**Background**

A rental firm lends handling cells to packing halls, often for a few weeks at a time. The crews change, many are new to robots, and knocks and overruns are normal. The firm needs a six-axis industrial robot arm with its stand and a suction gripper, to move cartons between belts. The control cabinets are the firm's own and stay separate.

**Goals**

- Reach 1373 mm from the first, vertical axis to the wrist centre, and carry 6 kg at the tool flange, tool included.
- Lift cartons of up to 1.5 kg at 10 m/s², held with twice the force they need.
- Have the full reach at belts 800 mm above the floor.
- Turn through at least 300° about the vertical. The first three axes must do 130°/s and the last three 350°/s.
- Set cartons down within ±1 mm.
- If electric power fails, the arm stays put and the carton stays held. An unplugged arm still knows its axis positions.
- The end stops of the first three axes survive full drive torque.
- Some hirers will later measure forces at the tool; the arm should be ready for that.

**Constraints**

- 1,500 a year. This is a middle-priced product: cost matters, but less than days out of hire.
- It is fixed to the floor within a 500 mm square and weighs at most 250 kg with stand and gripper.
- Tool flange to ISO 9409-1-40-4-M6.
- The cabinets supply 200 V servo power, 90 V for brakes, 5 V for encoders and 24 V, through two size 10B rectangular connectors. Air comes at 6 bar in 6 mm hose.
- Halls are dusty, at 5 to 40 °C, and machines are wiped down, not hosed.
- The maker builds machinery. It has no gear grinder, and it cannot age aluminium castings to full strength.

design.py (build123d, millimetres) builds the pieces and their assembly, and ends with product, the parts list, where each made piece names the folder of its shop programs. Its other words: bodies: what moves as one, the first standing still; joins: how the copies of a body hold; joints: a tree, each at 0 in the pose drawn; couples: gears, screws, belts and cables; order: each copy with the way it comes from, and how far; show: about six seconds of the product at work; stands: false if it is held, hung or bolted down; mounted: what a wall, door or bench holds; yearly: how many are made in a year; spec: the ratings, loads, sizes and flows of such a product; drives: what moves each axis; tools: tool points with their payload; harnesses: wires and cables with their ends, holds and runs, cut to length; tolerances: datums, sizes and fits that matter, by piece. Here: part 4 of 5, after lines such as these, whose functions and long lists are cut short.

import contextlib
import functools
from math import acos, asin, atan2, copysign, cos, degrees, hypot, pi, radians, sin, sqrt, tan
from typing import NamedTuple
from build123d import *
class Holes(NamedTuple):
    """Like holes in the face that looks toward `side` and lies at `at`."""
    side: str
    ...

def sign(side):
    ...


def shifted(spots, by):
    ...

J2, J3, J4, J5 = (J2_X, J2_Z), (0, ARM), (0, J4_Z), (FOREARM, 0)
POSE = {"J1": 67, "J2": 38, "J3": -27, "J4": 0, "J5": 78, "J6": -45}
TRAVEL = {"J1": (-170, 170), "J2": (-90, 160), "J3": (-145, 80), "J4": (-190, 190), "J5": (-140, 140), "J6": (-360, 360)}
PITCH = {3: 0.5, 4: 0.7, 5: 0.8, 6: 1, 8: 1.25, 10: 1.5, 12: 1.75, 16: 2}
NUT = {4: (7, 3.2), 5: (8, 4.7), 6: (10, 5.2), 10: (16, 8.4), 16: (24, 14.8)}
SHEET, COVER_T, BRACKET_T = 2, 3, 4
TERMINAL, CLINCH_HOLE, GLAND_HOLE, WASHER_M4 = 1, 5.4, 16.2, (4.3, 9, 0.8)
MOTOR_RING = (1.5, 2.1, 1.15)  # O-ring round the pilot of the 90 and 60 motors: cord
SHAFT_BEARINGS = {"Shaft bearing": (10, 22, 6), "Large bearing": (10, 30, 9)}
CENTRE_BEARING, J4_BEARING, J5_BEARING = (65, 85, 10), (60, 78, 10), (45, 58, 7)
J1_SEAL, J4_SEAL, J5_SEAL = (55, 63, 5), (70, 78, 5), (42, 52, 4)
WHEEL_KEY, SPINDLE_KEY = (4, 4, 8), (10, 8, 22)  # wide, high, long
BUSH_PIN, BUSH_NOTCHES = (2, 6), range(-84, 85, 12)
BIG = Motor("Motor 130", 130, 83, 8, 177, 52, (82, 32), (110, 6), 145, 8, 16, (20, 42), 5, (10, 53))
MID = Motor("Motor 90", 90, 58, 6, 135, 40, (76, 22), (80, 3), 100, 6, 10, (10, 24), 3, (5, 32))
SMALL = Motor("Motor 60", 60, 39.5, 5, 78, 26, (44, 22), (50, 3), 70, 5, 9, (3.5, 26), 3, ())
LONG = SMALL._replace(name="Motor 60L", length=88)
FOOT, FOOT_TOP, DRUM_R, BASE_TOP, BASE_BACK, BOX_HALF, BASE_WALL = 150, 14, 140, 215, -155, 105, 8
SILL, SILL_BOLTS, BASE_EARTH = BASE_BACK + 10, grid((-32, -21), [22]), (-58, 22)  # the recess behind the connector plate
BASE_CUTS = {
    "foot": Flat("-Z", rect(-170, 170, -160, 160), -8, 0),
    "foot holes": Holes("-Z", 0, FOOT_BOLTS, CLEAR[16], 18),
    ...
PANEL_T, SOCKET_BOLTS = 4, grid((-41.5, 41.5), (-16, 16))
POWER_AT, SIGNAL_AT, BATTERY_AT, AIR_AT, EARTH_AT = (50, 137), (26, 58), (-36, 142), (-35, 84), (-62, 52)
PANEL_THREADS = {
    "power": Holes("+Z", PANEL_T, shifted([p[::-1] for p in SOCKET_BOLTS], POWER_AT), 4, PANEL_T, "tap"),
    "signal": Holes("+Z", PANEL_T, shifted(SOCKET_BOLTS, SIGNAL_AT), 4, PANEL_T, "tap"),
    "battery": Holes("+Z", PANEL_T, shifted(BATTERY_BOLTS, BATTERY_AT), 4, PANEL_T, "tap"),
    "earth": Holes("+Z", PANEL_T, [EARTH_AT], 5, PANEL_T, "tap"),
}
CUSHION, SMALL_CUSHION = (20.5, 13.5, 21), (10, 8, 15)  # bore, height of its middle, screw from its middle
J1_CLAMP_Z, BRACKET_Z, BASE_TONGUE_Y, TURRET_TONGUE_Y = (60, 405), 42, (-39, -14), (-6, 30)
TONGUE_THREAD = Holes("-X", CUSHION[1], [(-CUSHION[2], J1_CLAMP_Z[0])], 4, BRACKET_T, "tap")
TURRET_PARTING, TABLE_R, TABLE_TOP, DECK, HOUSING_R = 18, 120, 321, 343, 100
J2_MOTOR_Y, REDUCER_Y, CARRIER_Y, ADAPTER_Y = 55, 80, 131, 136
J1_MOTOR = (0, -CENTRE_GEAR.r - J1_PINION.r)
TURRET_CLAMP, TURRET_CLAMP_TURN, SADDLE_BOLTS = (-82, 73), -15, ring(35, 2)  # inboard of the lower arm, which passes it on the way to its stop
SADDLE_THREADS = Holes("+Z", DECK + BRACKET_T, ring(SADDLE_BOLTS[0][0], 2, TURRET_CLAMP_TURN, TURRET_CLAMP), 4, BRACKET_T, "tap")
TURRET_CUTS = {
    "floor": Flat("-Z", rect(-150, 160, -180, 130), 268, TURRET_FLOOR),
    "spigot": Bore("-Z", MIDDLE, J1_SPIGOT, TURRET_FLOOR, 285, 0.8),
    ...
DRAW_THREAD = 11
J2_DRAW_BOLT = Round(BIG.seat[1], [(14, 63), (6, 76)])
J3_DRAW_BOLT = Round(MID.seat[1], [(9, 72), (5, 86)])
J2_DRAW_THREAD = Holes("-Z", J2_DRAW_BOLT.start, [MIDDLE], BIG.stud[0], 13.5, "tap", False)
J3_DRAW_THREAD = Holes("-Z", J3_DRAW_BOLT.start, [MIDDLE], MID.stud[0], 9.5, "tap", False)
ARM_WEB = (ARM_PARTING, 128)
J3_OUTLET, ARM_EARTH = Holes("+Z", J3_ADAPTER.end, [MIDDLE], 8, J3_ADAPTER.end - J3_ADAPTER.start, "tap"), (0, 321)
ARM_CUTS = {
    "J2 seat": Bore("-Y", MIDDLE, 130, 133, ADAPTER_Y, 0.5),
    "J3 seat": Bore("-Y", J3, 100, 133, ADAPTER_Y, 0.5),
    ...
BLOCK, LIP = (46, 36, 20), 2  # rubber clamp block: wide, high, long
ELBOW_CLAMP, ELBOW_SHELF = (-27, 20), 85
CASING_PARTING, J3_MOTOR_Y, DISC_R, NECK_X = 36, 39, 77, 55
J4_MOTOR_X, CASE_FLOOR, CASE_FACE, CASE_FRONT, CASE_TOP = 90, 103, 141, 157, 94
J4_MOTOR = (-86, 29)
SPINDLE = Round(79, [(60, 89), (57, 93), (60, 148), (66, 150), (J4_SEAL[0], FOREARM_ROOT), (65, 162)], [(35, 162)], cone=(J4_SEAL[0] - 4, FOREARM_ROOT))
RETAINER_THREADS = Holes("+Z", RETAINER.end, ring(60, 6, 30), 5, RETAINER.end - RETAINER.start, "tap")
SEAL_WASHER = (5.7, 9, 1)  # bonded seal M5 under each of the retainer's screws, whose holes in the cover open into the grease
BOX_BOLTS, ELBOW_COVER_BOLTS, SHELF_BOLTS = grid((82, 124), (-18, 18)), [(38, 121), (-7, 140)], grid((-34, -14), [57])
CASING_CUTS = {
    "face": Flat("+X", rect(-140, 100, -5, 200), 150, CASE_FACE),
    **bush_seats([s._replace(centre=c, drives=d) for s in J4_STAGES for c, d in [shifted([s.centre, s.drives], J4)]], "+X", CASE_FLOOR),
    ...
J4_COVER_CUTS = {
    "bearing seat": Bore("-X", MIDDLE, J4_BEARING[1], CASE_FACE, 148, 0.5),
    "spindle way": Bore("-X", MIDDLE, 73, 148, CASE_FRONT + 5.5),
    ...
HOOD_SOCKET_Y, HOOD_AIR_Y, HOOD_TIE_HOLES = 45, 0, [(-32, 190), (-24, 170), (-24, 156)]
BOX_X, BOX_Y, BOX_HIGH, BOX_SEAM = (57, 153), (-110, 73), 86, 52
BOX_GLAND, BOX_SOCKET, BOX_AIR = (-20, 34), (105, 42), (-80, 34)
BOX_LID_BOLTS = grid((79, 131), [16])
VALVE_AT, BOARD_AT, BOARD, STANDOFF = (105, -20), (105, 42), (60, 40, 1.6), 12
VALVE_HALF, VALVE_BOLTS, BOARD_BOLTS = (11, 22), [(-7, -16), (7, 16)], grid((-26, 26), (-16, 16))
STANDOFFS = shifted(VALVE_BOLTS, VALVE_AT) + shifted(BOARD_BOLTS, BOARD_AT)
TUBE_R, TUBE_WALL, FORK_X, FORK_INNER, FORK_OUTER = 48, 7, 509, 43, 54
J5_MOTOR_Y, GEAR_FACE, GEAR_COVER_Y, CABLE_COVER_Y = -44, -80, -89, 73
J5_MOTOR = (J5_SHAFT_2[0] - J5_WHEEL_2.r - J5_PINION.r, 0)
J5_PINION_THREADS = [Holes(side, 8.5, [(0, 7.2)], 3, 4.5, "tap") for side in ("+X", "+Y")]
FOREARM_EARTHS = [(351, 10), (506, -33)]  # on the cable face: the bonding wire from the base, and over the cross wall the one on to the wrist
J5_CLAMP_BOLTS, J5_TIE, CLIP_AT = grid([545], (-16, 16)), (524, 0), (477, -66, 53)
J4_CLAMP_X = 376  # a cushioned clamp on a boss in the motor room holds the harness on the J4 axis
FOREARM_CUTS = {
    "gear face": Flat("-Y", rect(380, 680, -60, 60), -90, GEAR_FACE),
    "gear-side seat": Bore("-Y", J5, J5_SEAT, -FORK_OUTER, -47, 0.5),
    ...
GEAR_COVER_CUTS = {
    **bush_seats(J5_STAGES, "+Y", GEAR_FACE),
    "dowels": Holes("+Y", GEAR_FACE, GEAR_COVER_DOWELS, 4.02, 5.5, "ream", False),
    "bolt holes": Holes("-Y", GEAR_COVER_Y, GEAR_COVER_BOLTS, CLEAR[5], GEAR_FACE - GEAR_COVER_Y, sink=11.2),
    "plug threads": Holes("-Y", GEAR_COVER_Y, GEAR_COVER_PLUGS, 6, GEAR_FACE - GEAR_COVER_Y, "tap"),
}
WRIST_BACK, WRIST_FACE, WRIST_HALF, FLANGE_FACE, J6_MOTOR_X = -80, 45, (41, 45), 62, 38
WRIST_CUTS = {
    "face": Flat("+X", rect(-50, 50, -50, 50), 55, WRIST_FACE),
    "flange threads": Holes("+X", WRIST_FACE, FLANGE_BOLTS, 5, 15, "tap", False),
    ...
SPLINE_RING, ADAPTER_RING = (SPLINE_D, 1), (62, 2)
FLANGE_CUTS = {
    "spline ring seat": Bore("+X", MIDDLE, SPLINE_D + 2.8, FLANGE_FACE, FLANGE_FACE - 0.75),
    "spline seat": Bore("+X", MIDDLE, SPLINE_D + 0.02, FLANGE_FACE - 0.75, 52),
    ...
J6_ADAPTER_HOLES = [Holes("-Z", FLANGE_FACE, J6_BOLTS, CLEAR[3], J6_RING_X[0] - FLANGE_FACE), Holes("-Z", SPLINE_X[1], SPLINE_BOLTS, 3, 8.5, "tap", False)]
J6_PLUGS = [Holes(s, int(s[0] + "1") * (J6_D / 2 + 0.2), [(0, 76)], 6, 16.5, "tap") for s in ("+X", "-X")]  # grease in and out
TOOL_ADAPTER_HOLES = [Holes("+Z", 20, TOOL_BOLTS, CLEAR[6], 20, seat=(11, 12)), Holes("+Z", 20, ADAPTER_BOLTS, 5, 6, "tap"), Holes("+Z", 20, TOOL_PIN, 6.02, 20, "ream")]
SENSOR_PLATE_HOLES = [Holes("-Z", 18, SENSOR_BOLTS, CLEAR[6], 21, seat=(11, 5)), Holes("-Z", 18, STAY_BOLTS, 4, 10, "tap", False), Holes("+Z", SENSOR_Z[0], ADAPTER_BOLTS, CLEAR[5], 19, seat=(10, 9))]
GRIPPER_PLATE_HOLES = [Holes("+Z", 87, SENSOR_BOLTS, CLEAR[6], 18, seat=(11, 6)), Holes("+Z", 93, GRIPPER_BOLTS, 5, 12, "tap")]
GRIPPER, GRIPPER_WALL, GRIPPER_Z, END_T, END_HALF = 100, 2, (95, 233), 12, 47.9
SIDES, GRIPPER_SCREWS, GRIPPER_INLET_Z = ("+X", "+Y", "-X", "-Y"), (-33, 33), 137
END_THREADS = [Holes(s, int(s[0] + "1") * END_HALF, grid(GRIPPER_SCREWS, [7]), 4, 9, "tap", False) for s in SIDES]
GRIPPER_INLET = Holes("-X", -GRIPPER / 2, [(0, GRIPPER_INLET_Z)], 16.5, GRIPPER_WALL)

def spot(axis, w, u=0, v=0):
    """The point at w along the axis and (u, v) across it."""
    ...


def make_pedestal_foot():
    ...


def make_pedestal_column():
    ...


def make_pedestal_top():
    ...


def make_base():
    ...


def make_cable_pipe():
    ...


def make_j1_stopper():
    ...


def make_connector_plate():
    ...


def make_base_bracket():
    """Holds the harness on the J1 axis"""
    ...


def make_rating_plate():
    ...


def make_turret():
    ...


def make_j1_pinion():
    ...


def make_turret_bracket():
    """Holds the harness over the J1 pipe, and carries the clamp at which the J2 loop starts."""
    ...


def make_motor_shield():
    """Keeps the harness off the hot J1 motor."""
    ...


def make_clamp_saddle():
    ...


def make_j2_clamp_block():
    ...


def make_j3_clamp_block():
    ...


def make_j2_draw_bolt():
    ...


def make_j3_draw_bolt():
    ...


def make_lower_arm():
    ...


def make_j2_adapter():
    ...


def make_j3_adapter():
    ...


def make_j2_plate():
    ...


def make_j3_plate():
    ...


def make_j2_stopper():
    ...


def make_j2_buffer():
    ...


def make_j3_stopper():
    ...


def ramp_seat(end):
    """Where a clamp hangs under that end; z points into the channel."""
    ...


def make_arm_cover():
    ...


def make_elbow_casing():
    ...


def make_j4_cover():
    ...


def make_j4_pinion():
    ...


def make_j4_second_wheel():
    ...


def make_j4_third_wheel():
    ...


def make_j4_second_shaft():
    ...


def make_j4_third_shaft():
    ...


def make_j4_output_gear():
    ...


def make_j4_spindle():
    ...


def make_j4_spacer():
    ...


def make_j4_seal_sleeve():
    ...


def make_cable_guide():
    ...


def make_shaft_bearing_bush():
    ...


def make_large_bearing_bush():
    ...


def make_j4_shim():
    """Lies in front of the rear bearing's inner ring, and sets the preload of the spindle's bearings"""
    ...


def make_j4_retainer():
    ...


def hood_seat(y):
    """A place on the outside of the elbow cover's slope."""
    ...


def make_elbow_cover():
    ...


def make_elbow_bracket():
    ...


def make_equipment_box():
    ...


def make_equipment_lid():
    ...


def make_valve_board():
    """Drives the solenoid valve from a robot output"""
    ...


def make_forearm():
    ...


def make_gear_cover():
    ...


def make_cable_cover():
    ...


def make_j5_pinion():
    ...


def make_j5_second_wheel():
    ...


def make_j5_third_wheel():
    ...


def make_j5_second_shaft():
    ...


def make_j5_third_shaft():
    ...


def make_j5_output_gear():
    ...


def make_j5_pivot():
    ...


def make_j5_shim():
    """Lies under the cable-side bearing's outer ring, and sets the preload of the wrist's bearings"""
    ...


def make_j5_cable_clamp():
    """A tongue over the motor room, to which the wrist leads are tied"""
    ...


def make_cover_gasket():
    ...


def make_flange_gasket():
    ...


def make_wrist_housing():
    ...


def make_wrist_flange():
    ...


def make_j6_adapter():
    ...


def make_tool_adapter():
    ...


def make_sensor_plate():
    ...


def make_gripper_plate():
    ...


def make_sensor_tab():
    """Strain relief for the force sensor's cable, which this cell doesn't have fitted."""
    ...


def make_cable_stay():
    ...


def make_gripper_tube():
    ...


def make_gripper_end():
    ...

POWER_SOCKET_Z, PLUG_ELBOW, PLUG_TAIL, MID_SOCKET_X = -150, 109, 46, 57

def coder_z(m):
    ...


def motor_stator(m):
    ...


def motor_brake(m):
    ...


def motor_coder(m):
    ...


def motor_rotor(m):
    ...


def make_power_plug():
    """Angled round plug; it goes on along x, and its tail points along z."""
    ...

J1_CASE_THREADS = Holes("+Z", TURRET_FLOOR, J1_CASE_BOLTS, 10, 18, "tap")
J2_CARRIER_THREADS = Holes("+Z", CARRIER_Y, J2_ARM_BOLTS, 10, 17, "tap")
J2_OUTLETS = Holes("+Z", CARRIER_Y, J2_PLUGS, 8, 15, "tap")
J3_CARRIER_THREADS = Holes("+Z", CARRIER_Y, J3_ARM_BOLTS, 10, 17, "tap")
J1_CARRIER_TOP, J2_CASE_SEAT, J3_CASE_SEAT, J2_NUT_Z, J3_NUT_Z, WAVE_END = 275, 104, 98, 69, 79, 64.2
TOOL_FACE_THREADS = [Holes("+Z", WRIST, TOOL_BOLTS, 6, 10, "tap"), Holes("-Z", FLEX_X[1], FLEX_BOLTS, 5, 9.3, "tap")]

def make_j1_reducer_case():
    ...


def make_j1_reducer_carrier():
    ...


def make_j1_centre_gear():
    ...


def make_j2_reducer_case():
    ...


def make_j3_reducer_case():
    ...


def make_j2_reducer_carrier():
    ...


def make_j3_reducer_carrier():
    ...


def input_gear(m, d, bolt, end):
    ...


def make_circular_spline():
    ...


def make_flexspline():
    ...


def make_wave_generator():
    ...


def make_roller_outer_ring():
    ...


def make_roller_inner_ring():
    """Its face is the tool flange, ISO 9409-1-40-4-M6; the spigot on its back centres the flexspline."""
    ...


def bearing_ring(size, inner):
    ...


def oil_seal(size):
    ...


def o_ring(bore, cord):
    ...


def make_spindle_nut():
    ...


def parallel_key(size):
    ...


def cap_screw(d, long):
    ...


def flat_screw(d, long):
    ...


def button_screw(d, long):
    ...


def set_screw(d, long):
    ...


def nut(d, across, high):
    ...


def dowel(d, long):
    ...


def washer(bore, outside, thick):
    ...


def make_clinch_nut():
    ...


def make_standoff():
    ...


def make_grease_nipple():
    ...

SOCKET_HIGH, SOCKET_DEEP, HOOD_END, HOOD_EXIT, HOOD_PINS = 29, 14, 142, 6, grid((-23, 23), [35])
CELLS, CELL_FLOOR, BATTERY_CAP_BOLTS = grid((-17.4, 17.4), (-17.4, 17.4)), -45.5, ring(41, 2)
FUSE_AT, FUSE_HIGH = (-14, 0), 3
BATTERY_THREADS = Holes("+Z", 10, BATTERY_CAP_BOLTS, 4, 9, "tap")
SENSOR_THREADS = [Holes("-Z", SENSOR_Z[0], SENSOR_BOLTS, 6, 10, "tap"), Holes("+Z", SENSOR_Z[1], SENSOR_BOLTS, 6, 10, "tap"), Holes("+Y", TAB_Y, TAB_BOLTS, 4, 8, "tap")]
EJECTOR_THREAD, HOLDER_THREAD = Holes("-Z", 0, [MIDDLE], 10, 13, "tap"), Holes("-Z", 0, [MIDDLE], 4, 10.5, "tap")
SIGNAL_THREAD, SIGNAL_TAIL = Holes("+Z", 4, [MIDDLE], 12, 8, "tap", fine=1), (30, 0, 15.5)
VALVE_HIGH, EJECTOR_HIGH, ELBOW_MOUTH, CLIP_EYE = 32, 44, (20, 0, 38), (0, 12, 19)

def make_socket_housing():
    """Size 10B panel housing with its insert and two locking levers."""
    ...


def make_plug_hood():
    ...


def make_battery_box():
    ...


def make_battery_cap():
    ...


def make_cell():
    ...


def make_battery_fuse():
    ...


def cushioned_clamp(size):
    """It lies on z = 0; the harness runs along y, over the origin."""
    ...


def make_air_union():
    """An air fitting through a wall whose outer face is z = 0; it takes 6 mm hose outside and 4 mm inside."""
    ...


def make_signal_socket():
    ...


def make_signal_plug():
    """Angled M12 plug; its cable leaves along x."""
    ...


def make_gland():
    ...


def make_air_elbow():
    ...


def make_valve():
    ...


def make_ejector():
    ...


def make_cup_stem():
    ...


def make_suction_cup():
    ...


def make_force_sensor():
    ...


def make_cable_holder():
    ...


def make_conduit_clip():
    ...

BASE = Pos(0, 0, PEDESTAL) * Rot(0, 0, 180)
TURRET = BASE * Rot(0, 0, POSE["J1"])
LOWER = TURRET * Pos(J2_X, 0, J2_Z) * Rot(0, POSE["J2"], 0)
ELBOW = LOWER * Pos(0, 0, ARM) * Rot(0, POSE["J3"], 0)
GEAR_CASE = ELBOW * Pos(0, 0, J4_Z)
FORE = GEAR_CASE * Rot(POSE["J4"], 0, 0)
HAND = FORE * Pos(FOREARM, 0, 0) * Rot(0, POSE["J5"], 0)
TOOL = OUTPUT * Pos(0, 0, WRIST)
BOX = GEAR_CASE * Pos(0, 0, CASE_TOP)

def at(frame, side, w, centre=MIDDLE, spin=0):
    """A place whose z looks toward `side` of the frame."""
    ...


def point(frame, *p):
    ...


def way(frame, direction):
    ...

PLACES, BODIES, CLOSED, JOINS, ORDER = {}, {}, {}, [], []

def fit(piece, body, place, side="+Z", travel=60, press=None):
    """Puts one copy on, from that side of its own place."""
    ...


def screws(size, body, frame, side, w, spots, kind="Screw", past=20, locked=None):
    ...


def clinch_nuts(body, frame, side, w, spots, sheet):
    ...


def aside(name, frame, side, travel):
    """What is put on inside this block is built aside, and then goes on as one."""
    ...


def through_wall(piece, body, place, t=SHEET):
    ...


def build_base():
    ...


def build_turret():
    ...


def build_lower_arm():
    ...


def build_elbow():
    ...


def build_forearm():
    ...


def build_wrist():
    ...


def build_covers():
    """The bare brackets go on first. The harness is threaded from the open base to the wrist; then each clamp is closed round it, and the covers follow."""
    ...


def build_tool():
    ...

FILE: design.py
def build_equipment_box():
    with aside("equipment box", BOX, "+Z", 40):
        box = fit("Equipment box", "elbow", BOX)
        clinch_nuts("elbow", BOX, "+Y", BOX_Y[0] + 2 * SHEET, BOX_LID_BOLTS, box)
        clinch_nuts("elbow", BOX, "-Y", BOX_Y[1] - 2 * SHEET, BOX_LID_BOLTS, box)
        for p in STANDOFFS:
            fit("Standoff", "elbow", at(BOX, "+Z", 0, p), "-Z", 20, box)
        through_wall("Gland", "elbow", at(BOX, "+X", BOX_X[1], BOX_GLAND))
        through_wall("Air union", "elbow", at(BOX, "-X", BOX_X[0], BOX_AIR))
        fit("Valve", "elbow", at(BOX, "+Z", STANDOFF, VALVE_AT), travel=100)
        screws("M3x40", "elbow", BOX, "+Z", STANDOFF + VALVE_HIGH, shifted(VALVE_BOLTS, VALVE_AT))
    screws("M6x12", "elbow", BOX, "+Z", SHEET, BOX_BOLTS)
    fit("Valve board", "elbow", at(BOX, "+Z", STANDOFF, BOARD_AT), travel=100)
    screws("M3x8", "elbow", BOX, "+Z", STANDOFF + BOARD[2], shifted(BOARD_BOLTS, BOARD_AT))
    with aside("equipment lid", BOX, "+Z", 100):
        fit("Equipment lid", "elbow", BOX)
        through_wall("Signal socket", "elbow", at(BOX, "+Y", BOX_Y[1], BOX_SOCKET))
    for side, y in zip(("-Y", "+Y"), BOX_Y):
        screws("M4x6", "elbow", BOX, side, y, BOX_LID_BOLTS, "Button screw")
    fit("Signal plug", "elbow", BOX_PLUG, travel=15)
    fit("Conduit clip", "forearm", CLIP)
    screws("M4x12", "forearm", FORE, "+Z", CLIP_AT[2] + 4, [CLIP_AT[:2]])


J1_DRIVE, J2_DRIVE = at(TURRET, "-Z", DECK, J1_MOTOR, 180), at(TURRET, "+Y", J2_MOTOR_Y, J2, 90)
J3_DRIVE, J4_DRIVE = at(ELBOW, "+Y", J3_MOTOR_Y, spin=180), at(GEAR_CASE, "+X", J4_MOTOR_X, J4_MOTOR, -90)
J5_DRIVE, J6_DRIVE = at(FORE, "-Y", J5_MOTOR_Y, J5_MOTOR), at(HAND, "+X", J6_MOTOR_X)
POWER_PLUGS = [J1_DRIVE * Pos(0, 0, POWER_SOCKET_Z), J2_DRIVE * Pos(0, 0, POWER_SOCKET_Z) * Rot(-30, 0, 0)]
SOCKETS = [at(BASE, "-X", BASE_BACK - PANEL_T, POWER_AT, -90), at(BASE, "-X", BASE_BACK - PANEL_T, SIGNAL_AT)]
BATTERY, CLIP = at(BASE, "-X", BASE_BACK - PANEL_T, BATTERY_AT), at(FORE, "+Z", CLIP_AT[2], CLIP_AT[:2], 180)
FUSE, AIR_INLET = at(BATTERY, "-Z", CELL_FLOOR - 3, FUSE_AT), at(BASE, "-X", BASE_BACK - PANEL_T, AIR_AT)
CLAMPS = [at(TURRET, "+Z", DECK + BRACKET_T, TURRET_CLAMP, TURRET_CLAMP_TURN), LOWER * ramp_seat(0), LOWER * ramp_seat(1), at(ELBOW, "+Z", ELBOW_SHELF, ELBOW_CLAMP)]
AIR_ELBOW, BOX_PLUG = at(TOOL, "-X", -GRIPPER / 2, (0, GRIPPER_INLET_Z), 150), at(BOX, "+Y", BOX_Y[1], BOX_SOCKET, 180)
for build in (build_base, build_turret, build_lower_arm, build_elbow, build_forearm, build_wrist, build_covers, build_tool, build_equipment_box):
    build()


def copies(piece, shape):
    return [place * shape for place in PLACES[piece]]


if __name__ == "__main__":
    assembly = Compound(children=[
        *copies("Pedestal foot", make_pedestal_foot()),  # Pedestal foot
        *copies("Pedestal column", make_pedestal_column()),  # Pedestal column
        *copies("Pedestal top", make_pedestal_top()),  # Pedestal top
        *copies("Base", make_base()),  # Base
        *copies("Screw M16x50", cap_screw(16, 50)),  # Screw M16x50
        *copies("Nut M16", nut(16, *NUT[16])),  # Nut M16
        *copies("Grease nipple", make_grease_nipple()),  # Grease nipple
        *copies("J1 stopper", make_j1_stopper()),  # J1 stopper
        *copies("Screw M10x25", cap_screw(10, 25)),  # Screw M10x25
        *copies("Pipe ring", o_ring(55, 2)),  # Pipe ring
        *copies("Cable pipe", make_cable_pipe()),  # Cable pipe
        *copies("Screw M4x10", cap_screw(4, 10)),  # Screw M4x10
        *copies("J1 carrier ring", o_ring(165, 2)),  # J1 carrier ring
        *copies("J1 reducer carrier", make_j1_reducer_carrier()),  # J1 reducer carrier
        *copies("J1 reducer case", make_j1_reducer_case()),  # J1 reducer case
        *copies("Screw M12x80", cap_screw(12, 80)),  # Screw M12x80
        *copies("J1 centre gear", make_j1_centre_gear()),  # J1 centre gear
        *copies("Connector plate", make_connector_plate()),  # Connector plate
        *copies("Base bracket", make_base_bracket()),  # Base bracket
        *copies("Rating plate", make_rating_plate()),  # Rating plate
        *copies("Cushioned clamp", cushioned_clamp(CUSHION)),  # Cushioned clamp
        *copies("Forearm clamp", cushioned_clamp(SMALL_CUSHION)),  # Forearm clamp
        *copies("Screw M4x8", cap_screw(4, 8)),  # Screw M4x8
        *copies("Socket housing", make_socket_housing()),  # Socket housing
        *copies("Air union", make_air_union()),  # Air union
        *copies("Lock nut", nut(16, 19, 3)),  # Lock nut
        *copies("Battery box", make_battery_box()),  # Battery box
        *copies("Battery fuse", make_battery_fuse()),  # Battery fuse
        *copies("Earth screw M5x12", cap_screw(5, 12)),  # Earth screw M5x12
        *copies("Nut M5", nut(5, *NUT[5])),  # Nut M5
        *copies("Screw M8x16", cap_screw(8, 16)),  # Screw M8x16
        *copies("J1 case ring", o_ring(185, 2)),  # J1 case ring
        *copies("Turret", make_turret()),  # Turret
        *copies("J1 seal", oil_seal(J1_SEAL)),  # J1 seal
        *copies("Centre bearing outer", bearing_ring(CENTRE_BEARING, False)),  # Centre bearing outer
        *copies("Centre bearing inner", bearing_ring(CENTRE_BEARING, True)),  # Centre bearing inner
        *copies("Dog M16x20", cap_screw(16, 20)),  # Dog M16x20
        *copies("Screw M10x50", cap_screw(10, 50)),  # Screw M10x50
        *copies("Seal bolt M10x16", cap_screw(10, 16)),  # Seal bolt M10x16
        *copies("Ring G105", o_ring(104.4, 3.1)),  # Ring G105
        *copies("Motor 130 stator", motor_stator(BIG)),  # Motor 130 stator
        *copies("Motor 130 brake", motor_brake(BIG)),  # Motor 130 brake
        *copies("Motor 130 pulse coder", motor_coder(BIG)),  # Motor 130 pulse coder
        *copies("Motor 130 rotor", motor_rotor(BIG)),  # Motor 130 rotor
        *copies("J1 pinion", make_j1_pinion()),  # J1 pinion
        *copies("Washer M10", washer(10.5, 20, 2)),  # Washer M10
        *copies("Nut M10", nut(10, *NUT[10])),  # Nut M10
        *copies("Screw M8x20", cap_screw(8, 20)),  # Screw M8x20
        *copies("J2 case ring", o_ring(140, 2)),  # J2 case ring
        *copies("J2 reducer case", make_j2_reducer_case()),  # J2 reducer case
        *copies("J2 reducer carrier", make_j2_reducer_carrier()),  # J2 reducer carrier
        *copies("Screw M8x35", cap_screw(8, 35)),  # Screw M8x35
        *copies("J2 carrier ring", o_ring(70, 2)),  # J2 carrier ring
        *copies("J2 adapter", make_j2_adapter()),  # J2 adapter
        *copies("Lower arm", make_lower_arm()),  # Lower arm
        *copies("Earth screw M5x10", cap_screw(5, 10)),  # Earth screw M5x10
        *copies("J2 stopper", make_j2_stopper()),  # J2 stopper
        *copies("J2 buffer", make_j2_buffer()),  # J2 buffer
        *copies("J3 stopper", make_j3_stopper()),  # J3 stopper
        *copies("Screw M10x35", cap_screw(10, 35)),  # Screw M10x35
        *copies("J2 plate", make_j2_plate()),  # J2 plate
        *copies("Seal bolt M8x50", cap_screw(8, 50)),  # Seal bolt M8x50
        *copies("Ring G115", o_ring(114.4, 3.1)),  # Ring G115
        *copies("J2 draw bolt", make_j2_draw_bolt()),  # J2 draw bolt
        *copies("J2 input gear", input_gear(BIG, 30, J2_DRAW_BOLT, J2_NUT_Z)),  # J2 input gear
        *copies("Nut M6", nut(6, *NUT[6])),  # Nut M6
        *copies("Elbow casing", make_elbow_casing()),  # Elbow casing
        *copies("Dowel 4x12", dowel(4, 12)),  # Dowel 4x12
        *copies("Dowel 2x6", dowel(*BUSH_PIN)),  # Dowel 2x6
        *copies("Shaft bearing bush", make_shaft_bearing_bush()),  # Shaft bearing bush
        *copies("Shaft bearing outer", bearing_ring(SHAFT_BEARINGS["Shaft bearing"], False)),  # Shaft bearing outer
        *copies("Shaft bearing inner", bearing_ring(SHAFT_BEARINGS["Shaft bearing"], True)),  # Shaft bearing inner
        *copies("Large bearing bush", make_large_bearing_bush()),  # Large bearing bush
        *copies("Large bearing outer", bearing_ring(SHAFT_BEARINGS["Large bearing"], False)),  # Large bearing outer
        *copies("Large bearing inner", bearing_ring(SHAFT_BEARINGS["Large bearing"], True)),  # Large bearing inner
        *copies("J4 second shaft", make_j4_second_shaft()),  # J4 second shaft
        *copies("Wheel key", parallel_key(WHEEL_KEY)),  # Wheel key
        *copies("J4 second wheel", make_j4_second_wheel()),  # J4 second wheel
        *copies("J4 third shaft", make_j4_third_shaft()),  # J4 third shaft
        *copies("J4 third wheel", make_j4_third_wheel()),  # J4 third wheel
        *copies("J4 spindle", make_j4_spindle()),  # J4 spindle
        *copies("J4 bearing outer", bearing_ring(J4_BEARING, False)),  # J4 bearing outer
        *copies("J4 bearing inner", bearing_ring(J4_BEARING, True)),  # J4 bearing inner
        *copies("J4 retainer", make_j4_retainer()),  # J4 retainer
        *copies("Spindle key", parallel_key(SPINDLE_KEY)),  # Spindle key
        *copies("J4 output gear", make_j4_output_gear()),  # J4 output gear
        *copies("J4 spacer", make_j4_spacer()),  # J4 spacer
        *copies("J4 seal sleeve", make_j4_seal_sleeve()),  # J4 seal sleeve
        *copies("J4 shim", make_j4_shim()),  # J4 shim
        *copies("Spindle nut", make_spindle_nut()),  # Spindle nut
        *copies("J4 cover", make_j4_cover()),  # J4 cover
        *copies("Screw M5x25", cap_screw(5, 25)),  # Screw M5x25
        *copies("Seal washer", washer(*SEAL_WASHER)),  # Seal washer
        *copies("Seal bolt M5x20", cap_screw(5, 20)),  # Seal bolt M5x20
        *copies("Seal bolt M6x10", cap_screw(6, 10)),  # Seal bolt M6x10
        *copies("J4 seal", oil_seal(J4_SEAL)),  # J4 seal
        *copies("Motor 90 ring", o_ring(MID.pilot[0], MOTOR_RING[0])),  # Motor 90 ring
        *copies("Motor 90 stator", motor_stator(MID)),  # Motor 90 stator
        *copies("Motor 90 brake", motor_brake(MID)),  # Motor 90 brake
        *copies("Motor 90 pulse coder", motor_coder(MID)),  # Motor 90 pulse coder
        *copies("Motor 90 rotor", motor_rotor(MID)),  # Motor 90 rotor
        *copies("J4 pinion", make_j4_pinion()),  # J4 pinion
        *copies("Pinion washer", washer(5.3, 15, 1.2)),  # Pinion washer
        *copies("Seal bolt M6x18", cap_screw(6, 18)),  # Seal bolt M6x18
        *copies("Screw M6x18", cap_screw(6, 18)),  # Screw M6x18
        *copies("J3 case ring", o_ring(108, 2)),  # J3 case ring
        *copies("J3 reducer case", make_j3_reducer_case()),  # J3 reducer case
        *copies("J3 reducer carrier", make_j3_reducer_carrier()),  # J3 reducer carrier
        *copies("Screw M6x30", cap_screw(6, 30)),  # Screw M6x30
        *copies("J3 carrier ring", o_ring(48, 2)),  # J3 carrier ring
        *copies("J3 adapter", make_j3_adapter()),  # J3 adapter
        *copies("J3 plate", make_j3_plate()),  # J3 plate
        *copies("Screw M10x45", cap_screw(10, 45)),  # Screw M10x45
        *copies("Seal bolt M8x35", cap_screw(8, 35)),  # Seal bolt M8x35
        *copies("J3 draw bolt", make_j3_draw_bolt()),  # J3 draw bolt
        *copies("J3 input gear", input_gear(MID, 22, J3_DRAW_BOLT, J3_NUT_Z)),  # J3 input gear
        *copies("Forearm", make_forearm()),  # Forearm
        *copies("Screw M6x100", cap_screw(6, 100)),  # Screw M6x100
        *copies("Cable guide", make_cable_guide()),  # Cable guide
        *copies("J5 seal", oil_seal(J5_SEAL)),  # J5 seal
        *copies("J5 bearing outer", bearing_ring(J5_BEARING, False)),  # J5 bearing outer
        *copies("J5 bearing inner", bearing_ring(J5_BEARING, True)),  # J5 bearing inner
        *copies("Wrist housing", make_wrist_housing()),  # Wrist housing
        *copies("J5 output gear", make_j5_output_gear()),  # J5 output gear
        *copies("Seal bolt M5x25", cap_screw(5, 25)),  # Seal bolt M5x25
        *copies("J5 shim", make_j5_shim()),  # J5 shim
        *copies("J5 pivot", make_j5_pivot()),  # J5 pivot
        *copies("Screw M4x20", cap_screw(4, 20)),  # Screw M4x20
        *copies("J5 second shaft", make_j5_second_shaft()),  # J5 second shaft
        *copies("J5 second wheel", make_j5_second_wheel()),  # J5 second wheel
        *copies("J5 third shaft", make_j5_third_shaft()),  # J5 third shaft
        *copies("J5 third wheel", make_j5_third_wheel()),  # J5 third wheel
        *copies("Gear cover", make_gear_cover()),  # Gear cover
        *copies("Flat screw M5x20", flat_screw(5, 20)),  # Flat screw M5x20
        *copies("Grease plug M6x8", set_screw(6, 8)),  # Grease plug M6x8
        *copies("Motor 60 ring", o_ring(SMALL.pilot[0], MOTOR_RING[0])),  # Motor 60 ring
        *copies("Motor 60L stator", motor_stator(LONG)),  # Motor 60L stator
        *copies("Motor 60L brake", motor_brake(LONG)),  # Motor 60L brake
        *copies("Motor 60L pulse coder", motor_coder(LONG)),  # Motor 60L pulse coder
        *copies("Motor 60L rotor", motor_rotor(LONG)),  # Motor 60L rotor
        *copies("Motor 60 stator", motor_stator(SMALL)),  # Motor 60 stator
        *copies("Motor 60 brake", motor_brake(SMALL)),  # Motor 60 brake
        *copies("Motor 60 pulse coder", motor_coder(SMALL)),  # Motor 60 pulse coder
        *copies("Motor 60 rotor", motor_rotor(SMALL)),  # Motor 60 rotor
        *copies("J5 pinion", make_j5_pinion()),  # J5 pinion
        *copies("Set screw M3x4", set_screw(3, 4)),  # Set screw M3x4
        *copies("Seal bolt M5x16", cap_screw(5, 16)),  # Seal bolt M5x16
        *copies("Flange gasket", make_flange_gasket()),  # Flange gasket
        *copies("Wrist flange", make_wrist_flange()),  # Wrist flange
        *copies("Screw M5x12", cap_screw(5, 12)),  # Screw M5x12
        *copies("Screw M5x14", cap_screw(5, 14)),  # Screw M5x14
        *copies("Screw M5x30", cap_screw(5, 30)),  # Screw M5x30
        *copies("Spline ring", o_ring(*SPLINE_RING)),  # Spline ring
        *copies("J6 adapter ring", o_ring(*ADAPTER_RING)),  # J6 adapter ring
        *copies("Wave generator", make_wave_generator()),  # Wave generator
        *copies("Shaft washer", washer(3.2, 13, 1.6)),  # Shaft washer
        *copies("Screw M3x8", cap_screw(3, 8)),  # Screw M3x8
        *copies("Roller outer ring", make_roller_outer_ring()),  # Roller outer ring
        *copies("Roller inner ring", make_roller_inner_ring()),  # Roller inner ring
        *copies("Flexspline", make_flexspline()),  # Flexspline
        *copies("J6 adapter", make_j6_adapter()),  # J6 adapter
        *copies("Circular spline", make_circular_spline()),  # Circular spline
        *copies("Screw M3x16", cap_screw(3, 16)),  # Screw M3x16
        *copies("Screw M3x40", cap_screw(3, 40)),  # Screw M3x40
        *copies("Power plug", make_power_plug()),  # Power plug
        *copies("Turret bracket", make_turret_bracket()),  # Turret bracket
        *copies("Motor shield", make_motor_shield()),  # Motor shield
        *copies("Washer M4", washer(*WASHER_M4)),  # Washer M4
        *copies("Nut M4", nut(4, *NUT[4])),  # Nut M4
        *copies("Earth screw M4x8", cap_screw(4, 8)),  # Earth screw M4x8
        *copies("J2 clamp block", make_j2_clamp_block()),  # J2 clamp block
        *copies("Clamp saddle", make_clamp_saddle()),  # Clamp saddle
        *copies("Clinch nut", make_clinch_nut()),  # Clinch nut
        *copies("Screw M6x12", cap_screw(6, 12)),  # Screw M6x12
        *copies("Arm cover", make_arm_cover()),  # Arm cover
        *copies("J3 clamp block", make_j3_clamp_block()),  # J3 clamp block
        *copies("Elbow bracket", make_elbow_bracket()),  # Elbow bracket
        *copies("J5 cable clamp", make_j5_cable_clamp()),  # J5 cable clamp
        *copies("Elbow cover", make_elbow_cover()),  # Elbow cover
        *copies("Signal socket", make_signal_socket()),  # Signal socket
        *copies("Cover gasket", make_cover_gasket()),  # Cover gasket
        *copies("Cable cover", make_cable_cover()),  # Cable cover
        *copies("Screw M6x16", cap_screw(6, 16)),  # Screw M6x16
        *copies("Cell", make_cell()),  # Cell
        *copies("Battery cap", make_battery_cap()),  # Battery cap
        *copies("Flat screw M4x12", flat_screw(4, 12)),  # Flat screw M4x12
        *copies("Plug hood", make_plug_hood()),  # Plug hood
        *copies("Dowel 6x16", dowel(6, 16)),  # Dowel 6x16
        *copies("Tool adapter", make_tool_adapter()),  # Tool adapter
        *copies("Sensor plate", make_sensor_plate()),  # Sensor plate
        *copies("Cable stay", make_cable_stay()),  # Cable stay
        *copies("Cable holder", make_cable_holder()),  # Cable holder
        *copies("Screw M4x12", cap_screw(4, 12)),  # Screw M4x12
        *copies("Screw M5x16", cap_screw(5, 16)),  # Screw M5x16
        *copies("Force sensor", make_force_sensor()),  # Force sensor
        *copies("Screw M6x25", cap_screw(6, 25)),  # Screw M6x25
        *copies("Screw M6x20", cap_screw(6, 20)),  # Screw M6x20
        *copies("Sensor tab", make_sensor_tab()),  # Sensor tab
        *copies("Gripper plate", make_gripper_plate()),  # Gripper plate
        *copies("Gripper end", make_gripper_end()),  # Gripper end
        *copies("Screw M5x20", cap_screw(5, 20)),  # Screw M5x20
        *copies("Gripper tube", make_gripper_tube()),  # Gripper tube
        *copies("Air elbow", make_air_elbow()),  # Air elbow
        *copies("Cup stem", make_cup_stem()),  # Cup stem
        *copies("Ejector", make_ejector()),  # Ejector
        *copies("Suction cup", make_suction_cup()),  # Suction cup
        *copies("Button screw M4x10", button_screw(4, 10)),  # Button screw M4x10
        *copies("Equipment box", make_equipment_box()),  # Equipment box
        *copies("Standoff", make_standoff()),  # Standoff
        *copies("Gland", make_gland()),  # Gland
        *copies("Valve", make_valve()),  # Valve
        *copies("Valve board", make_valve_board()),  # Valve board
        *copies("Equipment lid", make_equipment_lid()),  # Equipment lid
        *copies("Button screw M4x6", button_screw(4, 6)),  # Button screw M4x6
        *copies("Signal plug", make_signal_plug()),  # Signal plug
        *copies("Conduit clip", make_conduit_clip()),  # Conduit clip
    ])


# ---------------------------------------------------------------- product
YELLOW, GREY, PALE, BLACK, RED = "#e8cf1c paint", "#8e9690 paint", "#c9cdca paint", "#1c1c1e paint", "#c8202c plastic"
BLACKENED, ANODISED, DARK_PLASTIC = "blackened steel", "#232326 anodised", "black plastic"
IRON, CAST_ALU, ALU, GEAR_STEEL = "cast iron", "aluminium A356", "aluminium 6061-T6", "case-hardening steel 16MnCr5"
MILD, C45, DC01, ALLOY = "mild steel S235", "steel C45", "steel DC01", "alloy steel 42CrMo4"


def thread(d, a, b, male=True, pitch=None):
    return {"male": male, "d": d, "pitch": pitch or PITCH[d], "from": list(a), "to": list(b)}


def stud(d, a, b, male=True, pitch=None):
    return [thread(d, (0, 0, a), (0, 0, b), male, pitch)]


def tapped(*features):
    return [thread(h.d, spot(h.side, h.at, *p), spot(h.side, h.at - sign(h.side) * h.depth, *p), False, h.pitch)
            for h in features if isinstance(h, Holes) and h.kind == "tap" for p in h.spots]


def made(name, material, finish, threads=()):
    return {name: {"folder": name.lower().replace(" ", "_"), "material": material, "finish": finish, **({"threads": threads} if threads else {})}}


def bought(name, what, finish, grams, threads=(), material="steel"):
    return {name: {"bought": what, "finish": finish, "material": material, "grams": grams, **({"threads": threads} if threads else {})}}


def servo(m, rating, grams):
    what = f"AC servo motor {m.size} mm frame, 200 V, {rating}, with 90 V brake and absolute encoder"
    socket = [thread(28, (70, 0, POWER_SOCKET_Z), (80, 0, POWER_SOCKET_Z), pitch=1.5)] * (m is BIG)
    end = stud(m.stud[0], m.seat[1], m.stud[1]) if m.stud else stud(3, m.seat[1], m.seat[1] - 8, False)
    parts = (("stator", BLACK, ()), ("brake", BLACK, socket), ("pulse coder", RED, ()), ("rotor", "steel", end))
    return {k: v for (part, finish, threads), g in zip(parts, grams) for k, v in bought(f"{m.name} {part}", what, finish, g, threads).items()}


def rings(name, what, grams):
    return bought(name + " outer", what, "steel", grams * 0.65) | bought(name + " inner", what, "steel", grams * 0.35)


STANDARD = {"Screw": "ISO4762", "Seal bolt": "ISO4762", "Dog": "ISO4762", "Earth screw": "ISO4762", "Flat screw": "ISO10642", "Button screw": "ISO7380",
            "Set screw": "ISO4026", "Grease plug": "ISO4026", "Nut": "ISO4032", "Dowel": "ISO2338", "Washer": "ISO7089"}
# Screws are of class 12.9. In aluminium they are tightened as class 8.8: M3 1.3, M4 3, M5 6, M6 10, M8 25 and M10 48 N m.
J1_REDUCER = "hollow cycloidal reducer of size RV-50C with centre gear, ratio 32.54, 490 N m"
J2_REDUCER = "cycloidal reducer of size RV-60N with input gear, ratio 145.61, 600 N m"
J3_REDUCER = "cycloidal reducer of size RV-20E with input gear, ratio 141, 167 N m"
WAVE_SET = "strain wave reducer component set of size 20, ratio 50, 25 N m"
ROLLER_RING = "crossed-roller bearing 86 x 10, sealed, with flange ISO 9409-1-40-4-M6"
CONNECTOR = "heavy-duty connector size 10B, 250 V, panel housing and hood; power insert 6 x 40 A, 24 x 10 A and leading earth, signal insert 42 x 10 A"
BATTERY_CASE = "battery case for 4 D cells, 6 V, panel mount, with cap"
PIECES = (

    made("Pedestal foot", MILD, GREY) | made("Pedestal column", MILD, GREY) | made("Pedestal top", MILD, GREY)
    | made("Base", IRON, YELLOW, tapped(*BASE_CUTS.values()))
    | made("Cable pipe", C45, BLACKENED) | made("J1 stopper", ALLOY, YELLOW) | made("Rating plate", "aluminium 5052-H32", "aluminium")
    | made("Connector plate", MILD, YELLOW, tapped(*PANEL_THREADS.values())) | made("Base bracket", "structural steel S355", "zinc steel", tapped(TONGUE_THREAD))
    | made("Turret", IRON, YELLOW, tapped(*TURRET_CUTS.values()))
    | made("J1 pinion", GEAR_STEEL, "steel") | made("Turret bracket", MILD, YELLOW, tapped(SADDLE_THREADS)) | made("Motor shield", MILD, YELLOW)
    | made("Clamp saddle", DC01, YELLOW) | made("J2 clamp block", "rubber NBR", "black rubber") | made("J3 clamp block", "rubber NBR", "black rubber")
    | made("J2 draw bolt", ALLOY, BLACKENED, tapped(J2_DRAW_THREAD) + stud(6, J2_DRAW_BOLT.end - DRAW_THREAD, J2_DRAW_BOLT.end))
    | made("J3 draw bolt", ALLOY, BLACKENED, tapped(J3_DRAW_THREAD) + stud(5, J3_DRAW_BOLT.end - DRAW_THREAD, J3_DRAW_BOLT.end))
    | made("Lower arm", CAST_ALU, YELLOW, tapped(*ARM_CUTS.values()))
    | made("J2 adapter", C45, BLACKENED) | made("J3 adapter", C45, BLACKENED, tapped(J3_OUTLET)) | made("J2 plate", C45, YELLOW) | made("J3 plate", C45, YELLOW)
    | made("J2 stopper", C45, BLACKENED) | made("J2 buffer", "rubber NBR", "black rubber") | made("J3 stopper", C45, BLACKENED) | made("Arm cover", MILD, YELLOW)
    | made("Elbow casing", CAST_ALU, YELLOW, tapped(*CASING_CUTS.values()))
    | made("J4 cover", ALU, YELLOW, tapped(*J4_COVER_CUTS.values()))
    | made("J4 pinion", GEAR_STEEL, "steel") | made("J4 output gear", ALLOY, "steel")
    | made("J4 second shaft", GEAR_STEEL, "steel") | made("J4 second wheel", GEAR_STEEL, "steel")
    | made("J4 third shaft", GEAR_STEEL, "steel") | made("J4 third wheel", ALLOY, "steel")
    | made("J4 spindle", ALLOY, "steel", stud(60, SPINDLE.start, SPINDLE.outside[0][1], pitch=2))
    | made("J4 retainer", C45, BLACKENED, tapped(RETAINER_THREADS)) | made("J4 spacer", C45, "steel") | made("Cable guide", "acetal (POM)", DARK_PLASTIC)
    | made("Shaft bearing bush", C45, "steel") | made("Large bearing bush", C45, "steel")
    | made("Elbow cover", MILD, YELLOW) | made("Elbow bracket", DC01, YELLOW)
    | made("Equipment box", DC01, PALE) | made("Equipment lid", DC01, PALE) | made("Valve board", "FR4", "green plastic")
    | made("Forearm", CAST_ALU, YELLOW, tapped(*FOREARM_CUTS.values()))
    | made("Gear cover", ALU, YELLOW, tapped(*GEAR_COVER_CUTS.values())) | made("Cable cover", CAST_ALU, YELLOW)
    | made("J5 pinion", GEAR_STEEL, "steel", tapped(*J5_PINION_THREADS)) | made("J5 output gear", ALLOY, "steel")
    | made("J5 second shaft", GEAR_STEEL, "steel") | made("J5 second wheel", GEAR_STEEL, "steel")
    | made("J5 third shaft", GEAR_STEEL, "steel") | made("J5 third wheel", ALLOY, "steel")
    | made("J5 pivot", C45, BLACKENED) | made("J5 cable clamp", MILD, "zinc steel")
    | made("Wrist housing", CAST_ALU, YELLOW, tapped(*WRIST_CUTS.values()))
    | made("Wrist flange", ALU, ANODISED, tapped(*FLANGE_CUTS.values())) | made("J6 adapter", ALU, ANODISED, tapped(*J6_ADAPTER_HOLES, *J6_PLUGS))
    | made("Tool adapter", C45, BLACKENED, tapped(*TOOL_ADAPTER_HOLES)) | made("Sensor plate", ALU, ANODISED, tapped(*SENSOR_PLATE_HOLES))
    | made("Gripper plate", ALU, ANODISED, tapped(*GRIPPER_PLATE_HOLES)) | made("Sensor tab", MILD, YELLOW) | made("Cable stay", MILD, BLACK)
    | made("Gripper tube", "aluminium 6063-T6", PALE, tapped(GRIPPER_INLET)) | made("Gripper end", ALU, "aluminium", tapped(*END_THREADS))
    | made("J4 shim", "spring steel", "steel") | made("J5 shim", "spring steel", "steel") | made("J4 seal sleeve", ALLOY, "steel")
    | made("Cover gasket", "foam", "black rubber") | made("Flange gasket", "rubber NBR", "black rubber")
    | servo(BIG, "1.4 kW, 4 N m, 4000 rpm, 7.7 A", (4700, 1900, 300, 1900))
    | servo(MID, "0.75 kW, 2 N m, 5000 rpm, 3.3 A", (2000, 800, 200, 700))
    | servo(LONG, "0.2 kW, 0.65 N m, 5000 rpm, 1.9 A", (680, 280, 70, 250))
    | servo(SMALL, "0.13 kW, 0.4 N m, 5000 rpm, 1.5 A", (520, 280, 70, 200))
    | bought("J1 reducer case", J1_REDUCER, BLACK, 6100, tapped(J1_CASE_THREADS)) | bought("J1 reducer carrier", J1_REDUCER, BLACK, 8500)
    | bought("J1 centre gear", J1_REDUCER, "steel", 2700)
    | bought("J2 reducer case", J2_REDUCER, BLACK, 3600) | bought("J2 reducer carrier", J2_REDUCER, "steel", 5300, tapped(J2_CARRIER_THREADS, J2_OUTLETS))
    | bought("J2 input gear", J2_REDUCER, "steel", 200)
    | bought("J3 reducer case", J3_REDUCER, BLACK, 2200) | bought("J3 reducer carrier", J3_REDUCER, "steel", 2500, tapped(J3_CARRIER_THREADS))
    | bought("J3 input gear", J3_REDUCER, "steel", 160)
    | bought("Circular spline", WAVE_SET, "steel", 120) | bought("Flexspline", WAVE_SET, "steel", 50)
    | bought("Wave generator", WAVE_SET, "steel", 110) | bought("Shaft washer", "thick washer 3.2 x 13 x 1.6", "steel", 2)
    | bought("Roller outer ring", ROLLER_RING, BLACK, 310) | bought("Roller inner ring", ROLLER_RING, BLACKENED, 250, tapped(*TOOL_FACE_THREADS))
    | rings("Shaft bearing", "BEARING 6900", 10) | rings("Large bearing", "BEARING 6200", 32) | rings("Centre bearing", "ball bearing 6813, 65 x 85 x 10", 130)
    | rings("J4 bearing", "sealed angular-contact ball bearing 71812 2RS, 60 x 78 x 10", 100) | rings("J5 bearing", "sealed angular-contact ball bearing 71809 2RS, 45 x 58 x 7", 40)
    | bought("J1 seal", "oil seal G 55 x 63 x 5", "black rubber", 8, material="rubber NBR")
    | bought("J4 seal", "oil seal G 70 x 78 x 5", "black rubber", 9, material="rubber NBR")
    | bought("J5 seal", "oil seal G 42 x 52 x 4", "black rubber", 3, material="rubber NBR")
    | {name: {"bought": "ORING " + size} for name, size in (("Ring G105", "104.4x3.1"), ("Ring G115", "114.4x3.1"), ("J1 case ring", "185x2"), ("J2 case ring", "140x2"),
                                                            ("J2 carrier ring", "70x2"), ("J3 case ring", "108x2"), ("J3 carrier ring", "48x2"), ("J1 carrier ring", "165x2"), ("Pipe ring", "55x2"),
                                                            ("Motor 90 ring", "80x1.5"), ("Motor 60 ring", "50x1.5"), ("Spline ring", "70x1"), ("J6 adapter ring", "62x2"))}
    | bought("Spindle nut", "bearing locknut KMK12 with locking screw, M60 x 2", "steel", 160, stud(60, 0, 11, False, 2))
    | bought("Wheel key", "parallel key DIN 6885 A 4 x 4 x 8", "steel", 1) | bought("Spindle key", "parallel key DIN 6885 A 10 x 8 x 22", "steel", 12)
    | bought("Grease nipple", "grease nipple DIN 71412 A, M10 x 1", "zinc steel", 7, stud(10, 0, -6, pitch=1))
    | bought("Power plug", "angled round motor plug M23, 6 poles, 630 V 28 A, IP67", DARK_PLASTIC, 110, [thread(28, (70, 0, 0), (80, 0, 0), False, 1.5)], "aluminium")
    | bought("Socket housing", CONNECTOR, "#7d8286 paint", 170, material="aluminium") | bought("Plug hood", CONNECTOR, "#7d8286 paint", 280, material="aluminium")
    | bought("Battery box", BATTERY_CASE, DARK_PLASTIC, 110, tapped(BATTERY_THREADS), "ABS") | bought("Battery cap", BATTERY_CASE, DARK_PLASTIC, 30, material="ABS")
    | bought("Cell", "alkaline cell D (LR20), 1.5 V", "zinc steel", 140)
    | bought("Battery fuse", "resettable fuse 0.5 A, 30 V", "#d9a520 plastic", 0.3, material="PA6")
    | bought("Cushioned clamp", "rubber-lined cable clamp DIN 3016, 20 mm", "black rubber", 14) | bought("Forearm clamp", "rubber-lined cable clamp DIN 3016, 10 mm", "black rubber", 9)
    | bought("Pinion washer", "large washer 5.3 x 15 x 1.2", "steel", 1.5)
    | bought("Seal washer", "bonded seal washer M5, 5.7 x 9 x 1, steel with NBR lip", BLACKENED, 0.2)
    | bought("Air union", "push-in bulkhead union 6 to 4 mm, M16 x 1.5", "nickel brass", 25, stud(16, 0, -8, pitch=1.5), "brass")
    | bought("Air elbow", "push-in bulkhead elbow 45 degrees, 4 mm, M16 x 1.5", DARK_PLASTIC, 14, stud(16, 0, -8, pitch=1.5), "PA6")
    | bought("Signal socket", "M12 panel socket, 4 poles, M16 x 1.5", DARK_PLASTIC, 9, stud(16, 0, -8, pitch=1.5) + tapped(SIGNAL_THREAD), "PA6")
    | bought("Signal plug", "angled M12 plug, 4 poles", DARK_PLASTIC, 12, stud(12, 4, -2, pitch=1), "PA6")
    | bought("Gland", "conduit gland 10 mm, M16 x 1.5", DARK_PLASTIC, 7, stud(16, 0, -8, pitch=1.5), "PA6")
    | bought("Lock nut", "gland lock nut M16 x 1.5", "nickel brass", 2.7, stud(16, 0, 3, False, 1.5), "brass")
    | {"Standoff": {"bought": "STANDOFF M3x12"}, "Clinch nut": {"bought": "CLINCH M4"}}
    | bought("Valve", "3/2 solenoid valve 24 V 1 W, normally open, 7 bar, push-in ports 4 mm", "aluminium", 70, material="aluminium")
    | bought("Ejector", "vacuum ejector, 0.7 mm nozzle, M10 port", "aluminium", 65, tapped(EJECTOR_THREAD), "aluminium")
    | bought("Cup stem", "suction cup holder M10", BLACKENED, 70, stud(10, GRIPPER_Z[1], GRIPPER_Z[1] - 22))
    | bought("Suction cup", "bellows suction cup 35 mm, 77 N at 0.8 bar, working load 1.9 kg", "#d42a2a rubber", 8, material="silicone")
    | bought("Force sensor", "six-axis force sensor, 300 N", YELLOW, 1300, tapped(*SENSOR_THREADS), "aluminium")
    | bought("Cable holder", "screw-on cable holder 8 mm, M4", DARK_PLASTIC, 9, tapped(HOLDER_THREAD), "PA6")
    | bought("Conduit clip", "screw-on conduit clip 10 mm", "#e6e2d2 plastic", 8, material="PA6")
    | {name: {"bought": f"{STANDARD[kind]} {size}", **({} if kind in ("Button screw", "Nut", "Dowel", "Washer", "Earth screw") else {"finish": BLACKENED})}
       for name in PLACES for kind, _, size in [name.rpartition(" ")] if kind in STANDARD}
)


def hinge(name, on, moves, place, side="+Z"):
    travel = {"range": [end - POSE[name] for end in TRAVEL[name]]} if name in TRAVEL else {}
    return {"name": name, "type": "hinge", "on": on, "moves": moves, "at": point(place, 0, 0, 0), "axis": way(place, side), **travel}


def spinner(name, on, place):
    return hinge(name, on, name, place)


def mesh(follows, drive, pinion, wheel_gear, between, turn=-1):
    return {"follows": follows, "drive": drive, "ratio": turn * wheel_gear.teeth / pinion.teeth, "between": [name + "-1" for name in between]}


def geared(follows, drive, ratio, between):
    return {"follows": follows, "drive": drive, "ratio": ratio, "between": [name + "-1" for name in between], "unit": True}


def drive(axis, m, copy, rated, peak, speed):
    return {"joint": axis, "by": [f"{m.name} {part}-{copy}" for part in ("stator", "rotor")], "rated": rated, "peak": peak, "speed": speed, "brake": True}


def move(seconds, **angles):
    """Goes to the given axis angles; the tool stays plumb unless J5 is named."""
    angles = POSE | angles | ({} if "J5" in angles else {"J5": sum(POSE[a] for a in ("J2", "J3", "J5")) - angles.get("J2", POSE["J2"]) - angles.get("J3", POSE["J3"])})
    return {"move": {a: angles[a] - POSE[a] for a in POSE}, "seconds": seconds}


# ---------------------------------------------------------------- wiring
# The amplifiers, the processor and the two-channel stop circuit stand in the controller's cabinet; a stop cuts motor and brake power there.
# Power plug:  200 V three-phase from one amplifier channel to each motor, three times the rated current at peak: J1 and J2 7.7 A, on the 40 A contacts;
#              J3 and J4 3.3 A, J5 1.9 A and J6 1.5 A, on the 10 A contacts, as is the 90 V from a brake output to each brake (0.3 A at most).
# Signal plug: 5 V, 0.3 A, a twisted serial pair and its screen to each pulse coder; 24 V, 0.2 A and one output to the socket on the elbow cover,
#              and on to the valve board. The 24 V is fused in the cabinet.
# Battery:     6 V from four D cells, through a 0.5 A resettable fuse, to each pulse coder and back, so the turn counts last with both plugs pulled.
# Earth:       from the power plug's leading contact to the base, the connector plate, the lower arm and each motor; the motors' bare flanges earth
#              turret and elbow. An AWG16 wire of its own bonds the forearm (0.04 Ohm), and an AWG18 wire goes on to the wrist housing (0.05 Ohm).
# Air:         6 bar from the base to the elbow, through the valve, to the ejector in the gripper. The valve is open at rest and the output shuts it,
#              so the cup keeps its carton when power or signal fails.
def end(on, by, frame, where, out, **more):
    return {"on": on, "by": by, "at": point(frame, *where), "out": way(frame, out), **{k: way(frame, v) if k in ("row", "exit") else v for k, v in more.items()}}


def hold(frame, where, along, **more):
    return {"at": point(frame, *where), "along": way(frame, along), **more, **({"after": CLOSED[more["by"]]} if more.get("by") in CLOSED else {})}


def led(frame, *points):
    return [point(frame, *p) for p in points]


def motor_wires(n, pins, to, size, amps):
    """pins: where U, V, W, earth and the brake's two wires come from."""
    cores = (("U", "red"), ("V", "white"), ("W", "black"), ("PE", "green-yellow"), ("BK+", "orange"), ("BK-", "grey"))
    return [[net if net == "PE" else f"J{n} {net}", pin, f"{to}.{k + 1}", f"{'AWG24' if k > 3 else size} flex {colour}", (amps, amps, amps, 0, 0.3, 0.3)[k]]
            for k, (pin, (net, colour)) in enumerate(zip(pins, cores))]


def power_pins(n):
    return [*(f"power.{3 * n - k}" for k in (2, 1, 0)), "earth star.1", *(f"power.{18 + 2 * n - k}" for k in (1, 0))]


def coder_cores(n):
    return [("+5V", "red", 0.3), ("0V", "black", 0.3), (f"J{n} RD", "white", 0.02), (f"J{n} XRD", "blue", 0.02), ("SCREEN", "grey", 0)]


def coder_cable(kind, d, a, first, b, cores):
    return {"kind": kind + " screened robot cable, twisted pairs, with drain wire", "d": d, "from": a, "to": b,
            "cores": [[net, str(first + k + 1), str(k + 1), colour, amps] for k, (net, colour, amps) in enumerate(cores)]}


def inline(pair, s, mates, **more):
    by, where, onward = pair
    return {"by": by, "at": point(FORE, *where), "out": way(FORE, Vector(onward) * s), "row": way(FORE, "+Z"), "mates": mates, "body": "forearm", "keyed": "label J6", **more}


def hose(a, b, colour="black", d=6):
    return {"kind": f"{colour} PU hose {d} mm", "d": d, "from": a, "to": b}


def covered(cover, *via):
    return {"via": list(via), "cover": cover}


def coder_plug(axis, copy, place, m):
    return end(f"{m.name} pulse coder-{copy}", "M12 8", place, (m.coder[0] / 2 + 10, 0, coder_z(m)), "+X", exit="+Y", keyed=f"label {axis}")


def air_line(name, after, a, b, *via, **more):
    return {"name": name, "after": after, "ends": {"in": a, "out": b}, "runs": [["in", *via, "out"]], "cables": [hose("in", "out", **more)]}


TOOL_PINS = {"1": ("+24V", "brown", 0.2), "4": ("RO1", "black", 0.02), "3": ("GND", "blue", 0.2)}  # M12, as IEC 60947-5-2 has them
BATTERY_CORES = [("+6V", "violet", 0.002), ("0V", "brown", 0.002)]  # pins 6 and 7 of each pulse coder
EYE = (0, 0, BLOCK[1] / 2)
INLINE_POWER, INLINE_SIGNAL = ("Micro-Fit 2x3", (412, 36, -20), (0.3, 1, 0)), ("Micro-Fit 2x4", (420, 38, 16), (0.4, 1, 0))
HOOD_SOCKET, HOOD_UNION = ELBOW * hood_seat(HOOD_SOCKET_Y), ELBOW * hood_seat(HOOD_AIR_Y)
ARM_HARNESS = {
    "name": "Arm", "after": "Power plug-2",
    "ends": {
        **{name: end(f"Plug hood-{k + 1}", "heavy-duty 42", SOCKETS[k], (0, 0, -SOCKET_DEEP), "-Z", drawn=f"Socket housing-{k + 1}", amps=10, fitted_in_place=True, keyed="coding pins")
           for k, name in enumerate(("power", "signal"))},
        "battery": end("Battery box-1", "solder", BATTERY, (8, 0, CELL_FLOOR - 3), "-Z", row="+X", pitch=6),
        "fuse": end("Battery fuse-1", "solder", FUSE, (0, 0, FUSE_HIGH), "+Z", row="+X"),
        "six volts": {"by": "splice", **hold(BASE, (-62, -2, 100), "-Z")},
        "zero volts": {"by": "splice", **hold(BASE, (-74, 4, 100), "-Z")},
        "earth star": {"by": "splice", **hold(BASE, (-88, 42, 85), "-Z")},
        "earth": end("Earth screw M5x12-1", "ring M5", BASE, (BASE_BACK, *EARTH_AT), "+Y", row="+X"),
        "base earth": end("Earth screw M5x10-1", "ring M5", BASE, (SILL, *BASE_EARTH), "+Z", row="-X"),
        "arm earth": end("Earth screw M5x10-2", "ring M5", LOWER, (ARM_EARTH[0], ARM_WEB[1], ARM_EARTH[1]), "-Z", row="+Y"),
        "forearm earth": end("Earth screw M4x8-3", "ring M4", FORE, spot("Y", FORK_OUTER, *FOREARM_EARTHS[0]), "+X", row="+Y"),
        "air in": end("Air union-1", "fitting", AIR_INLET, (0, 0, -14), "-Z"),
        **{f"m{k}": end(f"Motor 130 brake-{k}", "M23 6", POWER_PLUGS[k - 1], (PLUG_ELBOW, 0, PLUG_TAIL), "+Z", drawn=f"Power plug-{k}", fitted_in_place=True, keyed=f"label J{k}") for k in (1, 2)},
        **{f"m{k}": end(f"Motor 90 stator-{copy}", "M17 7", place, (MID_SOCKET_X, 0, MID.brake - MID.length + 1), "-Z", exit="+Y", keyed=f"label J{k}") for k, copy, place in ((3, 2, J3_DRIVE), (4, 1, J4_DRIVE))},
        "e1": coder_plug("J1", 1, J1_DRIVE, BIG), "e2": coder_plug("J2", 2, J2_DRIVE, BIG), "e3": coder_plug("J3", 2, J3_DRIVE, MID), "e4": coder_plug("J4", 1, J4_DRIVE, MID),
        "tool": end("Signal socket-1", "solder", HOOD_SOCKET, (0, 0, -12), "-Z", row="+Y", pitch=2.5),
        "air out": end("Air union-2", "fitting", HOOD_UNION, (0, 0, -14), "-Z"),
        "m5": end("Motor 60L brake-1", "Micro-Fit 2x3", J5_DRIVE, (-30, 0, -70), "-X", row="+Y", keyed="label J5"),
        "e5": end("Motor 60L pulse coder-1", "Micro-Fit 2x4", J5_DRIVE, (-22, 0, -101), "-X", row="+Y", keyed="label J5"),
        "m6": inline(INLINE_POWER, -1, "Wrist power.arm"), "e6": inline(INLINE_SIGNAL, -1, "Wrist signal.arm"),
    },
    "holds": {
        "pipe foot": hold(BASE, (0, 0, J1_CLAMP_Z[0]), "+Z", by="Cushioned clamp-1"),
        "pipe head": hold(TURRET, (0, 0, J1_CLAMP_Z[1]), "+Z", by="Cushioned clamp-2"),
        **{name: hold(CLAMPS[k], EYE, "+Y", by=f"J{2 + k // 2} clamp block-{k % 2 + 1}") for k, name in enumerate(("turret clamp", "lower clamp", "upper clamp", "elbow clamp"))},
        "channel": hold(LOWER, (0, 148, 250), "+Z", body="lower arm"),
        "forearm": hold(FORE, (J4_CLAMP_X, 0, 0), "+X", by="Forearm clamp-1"),
    },
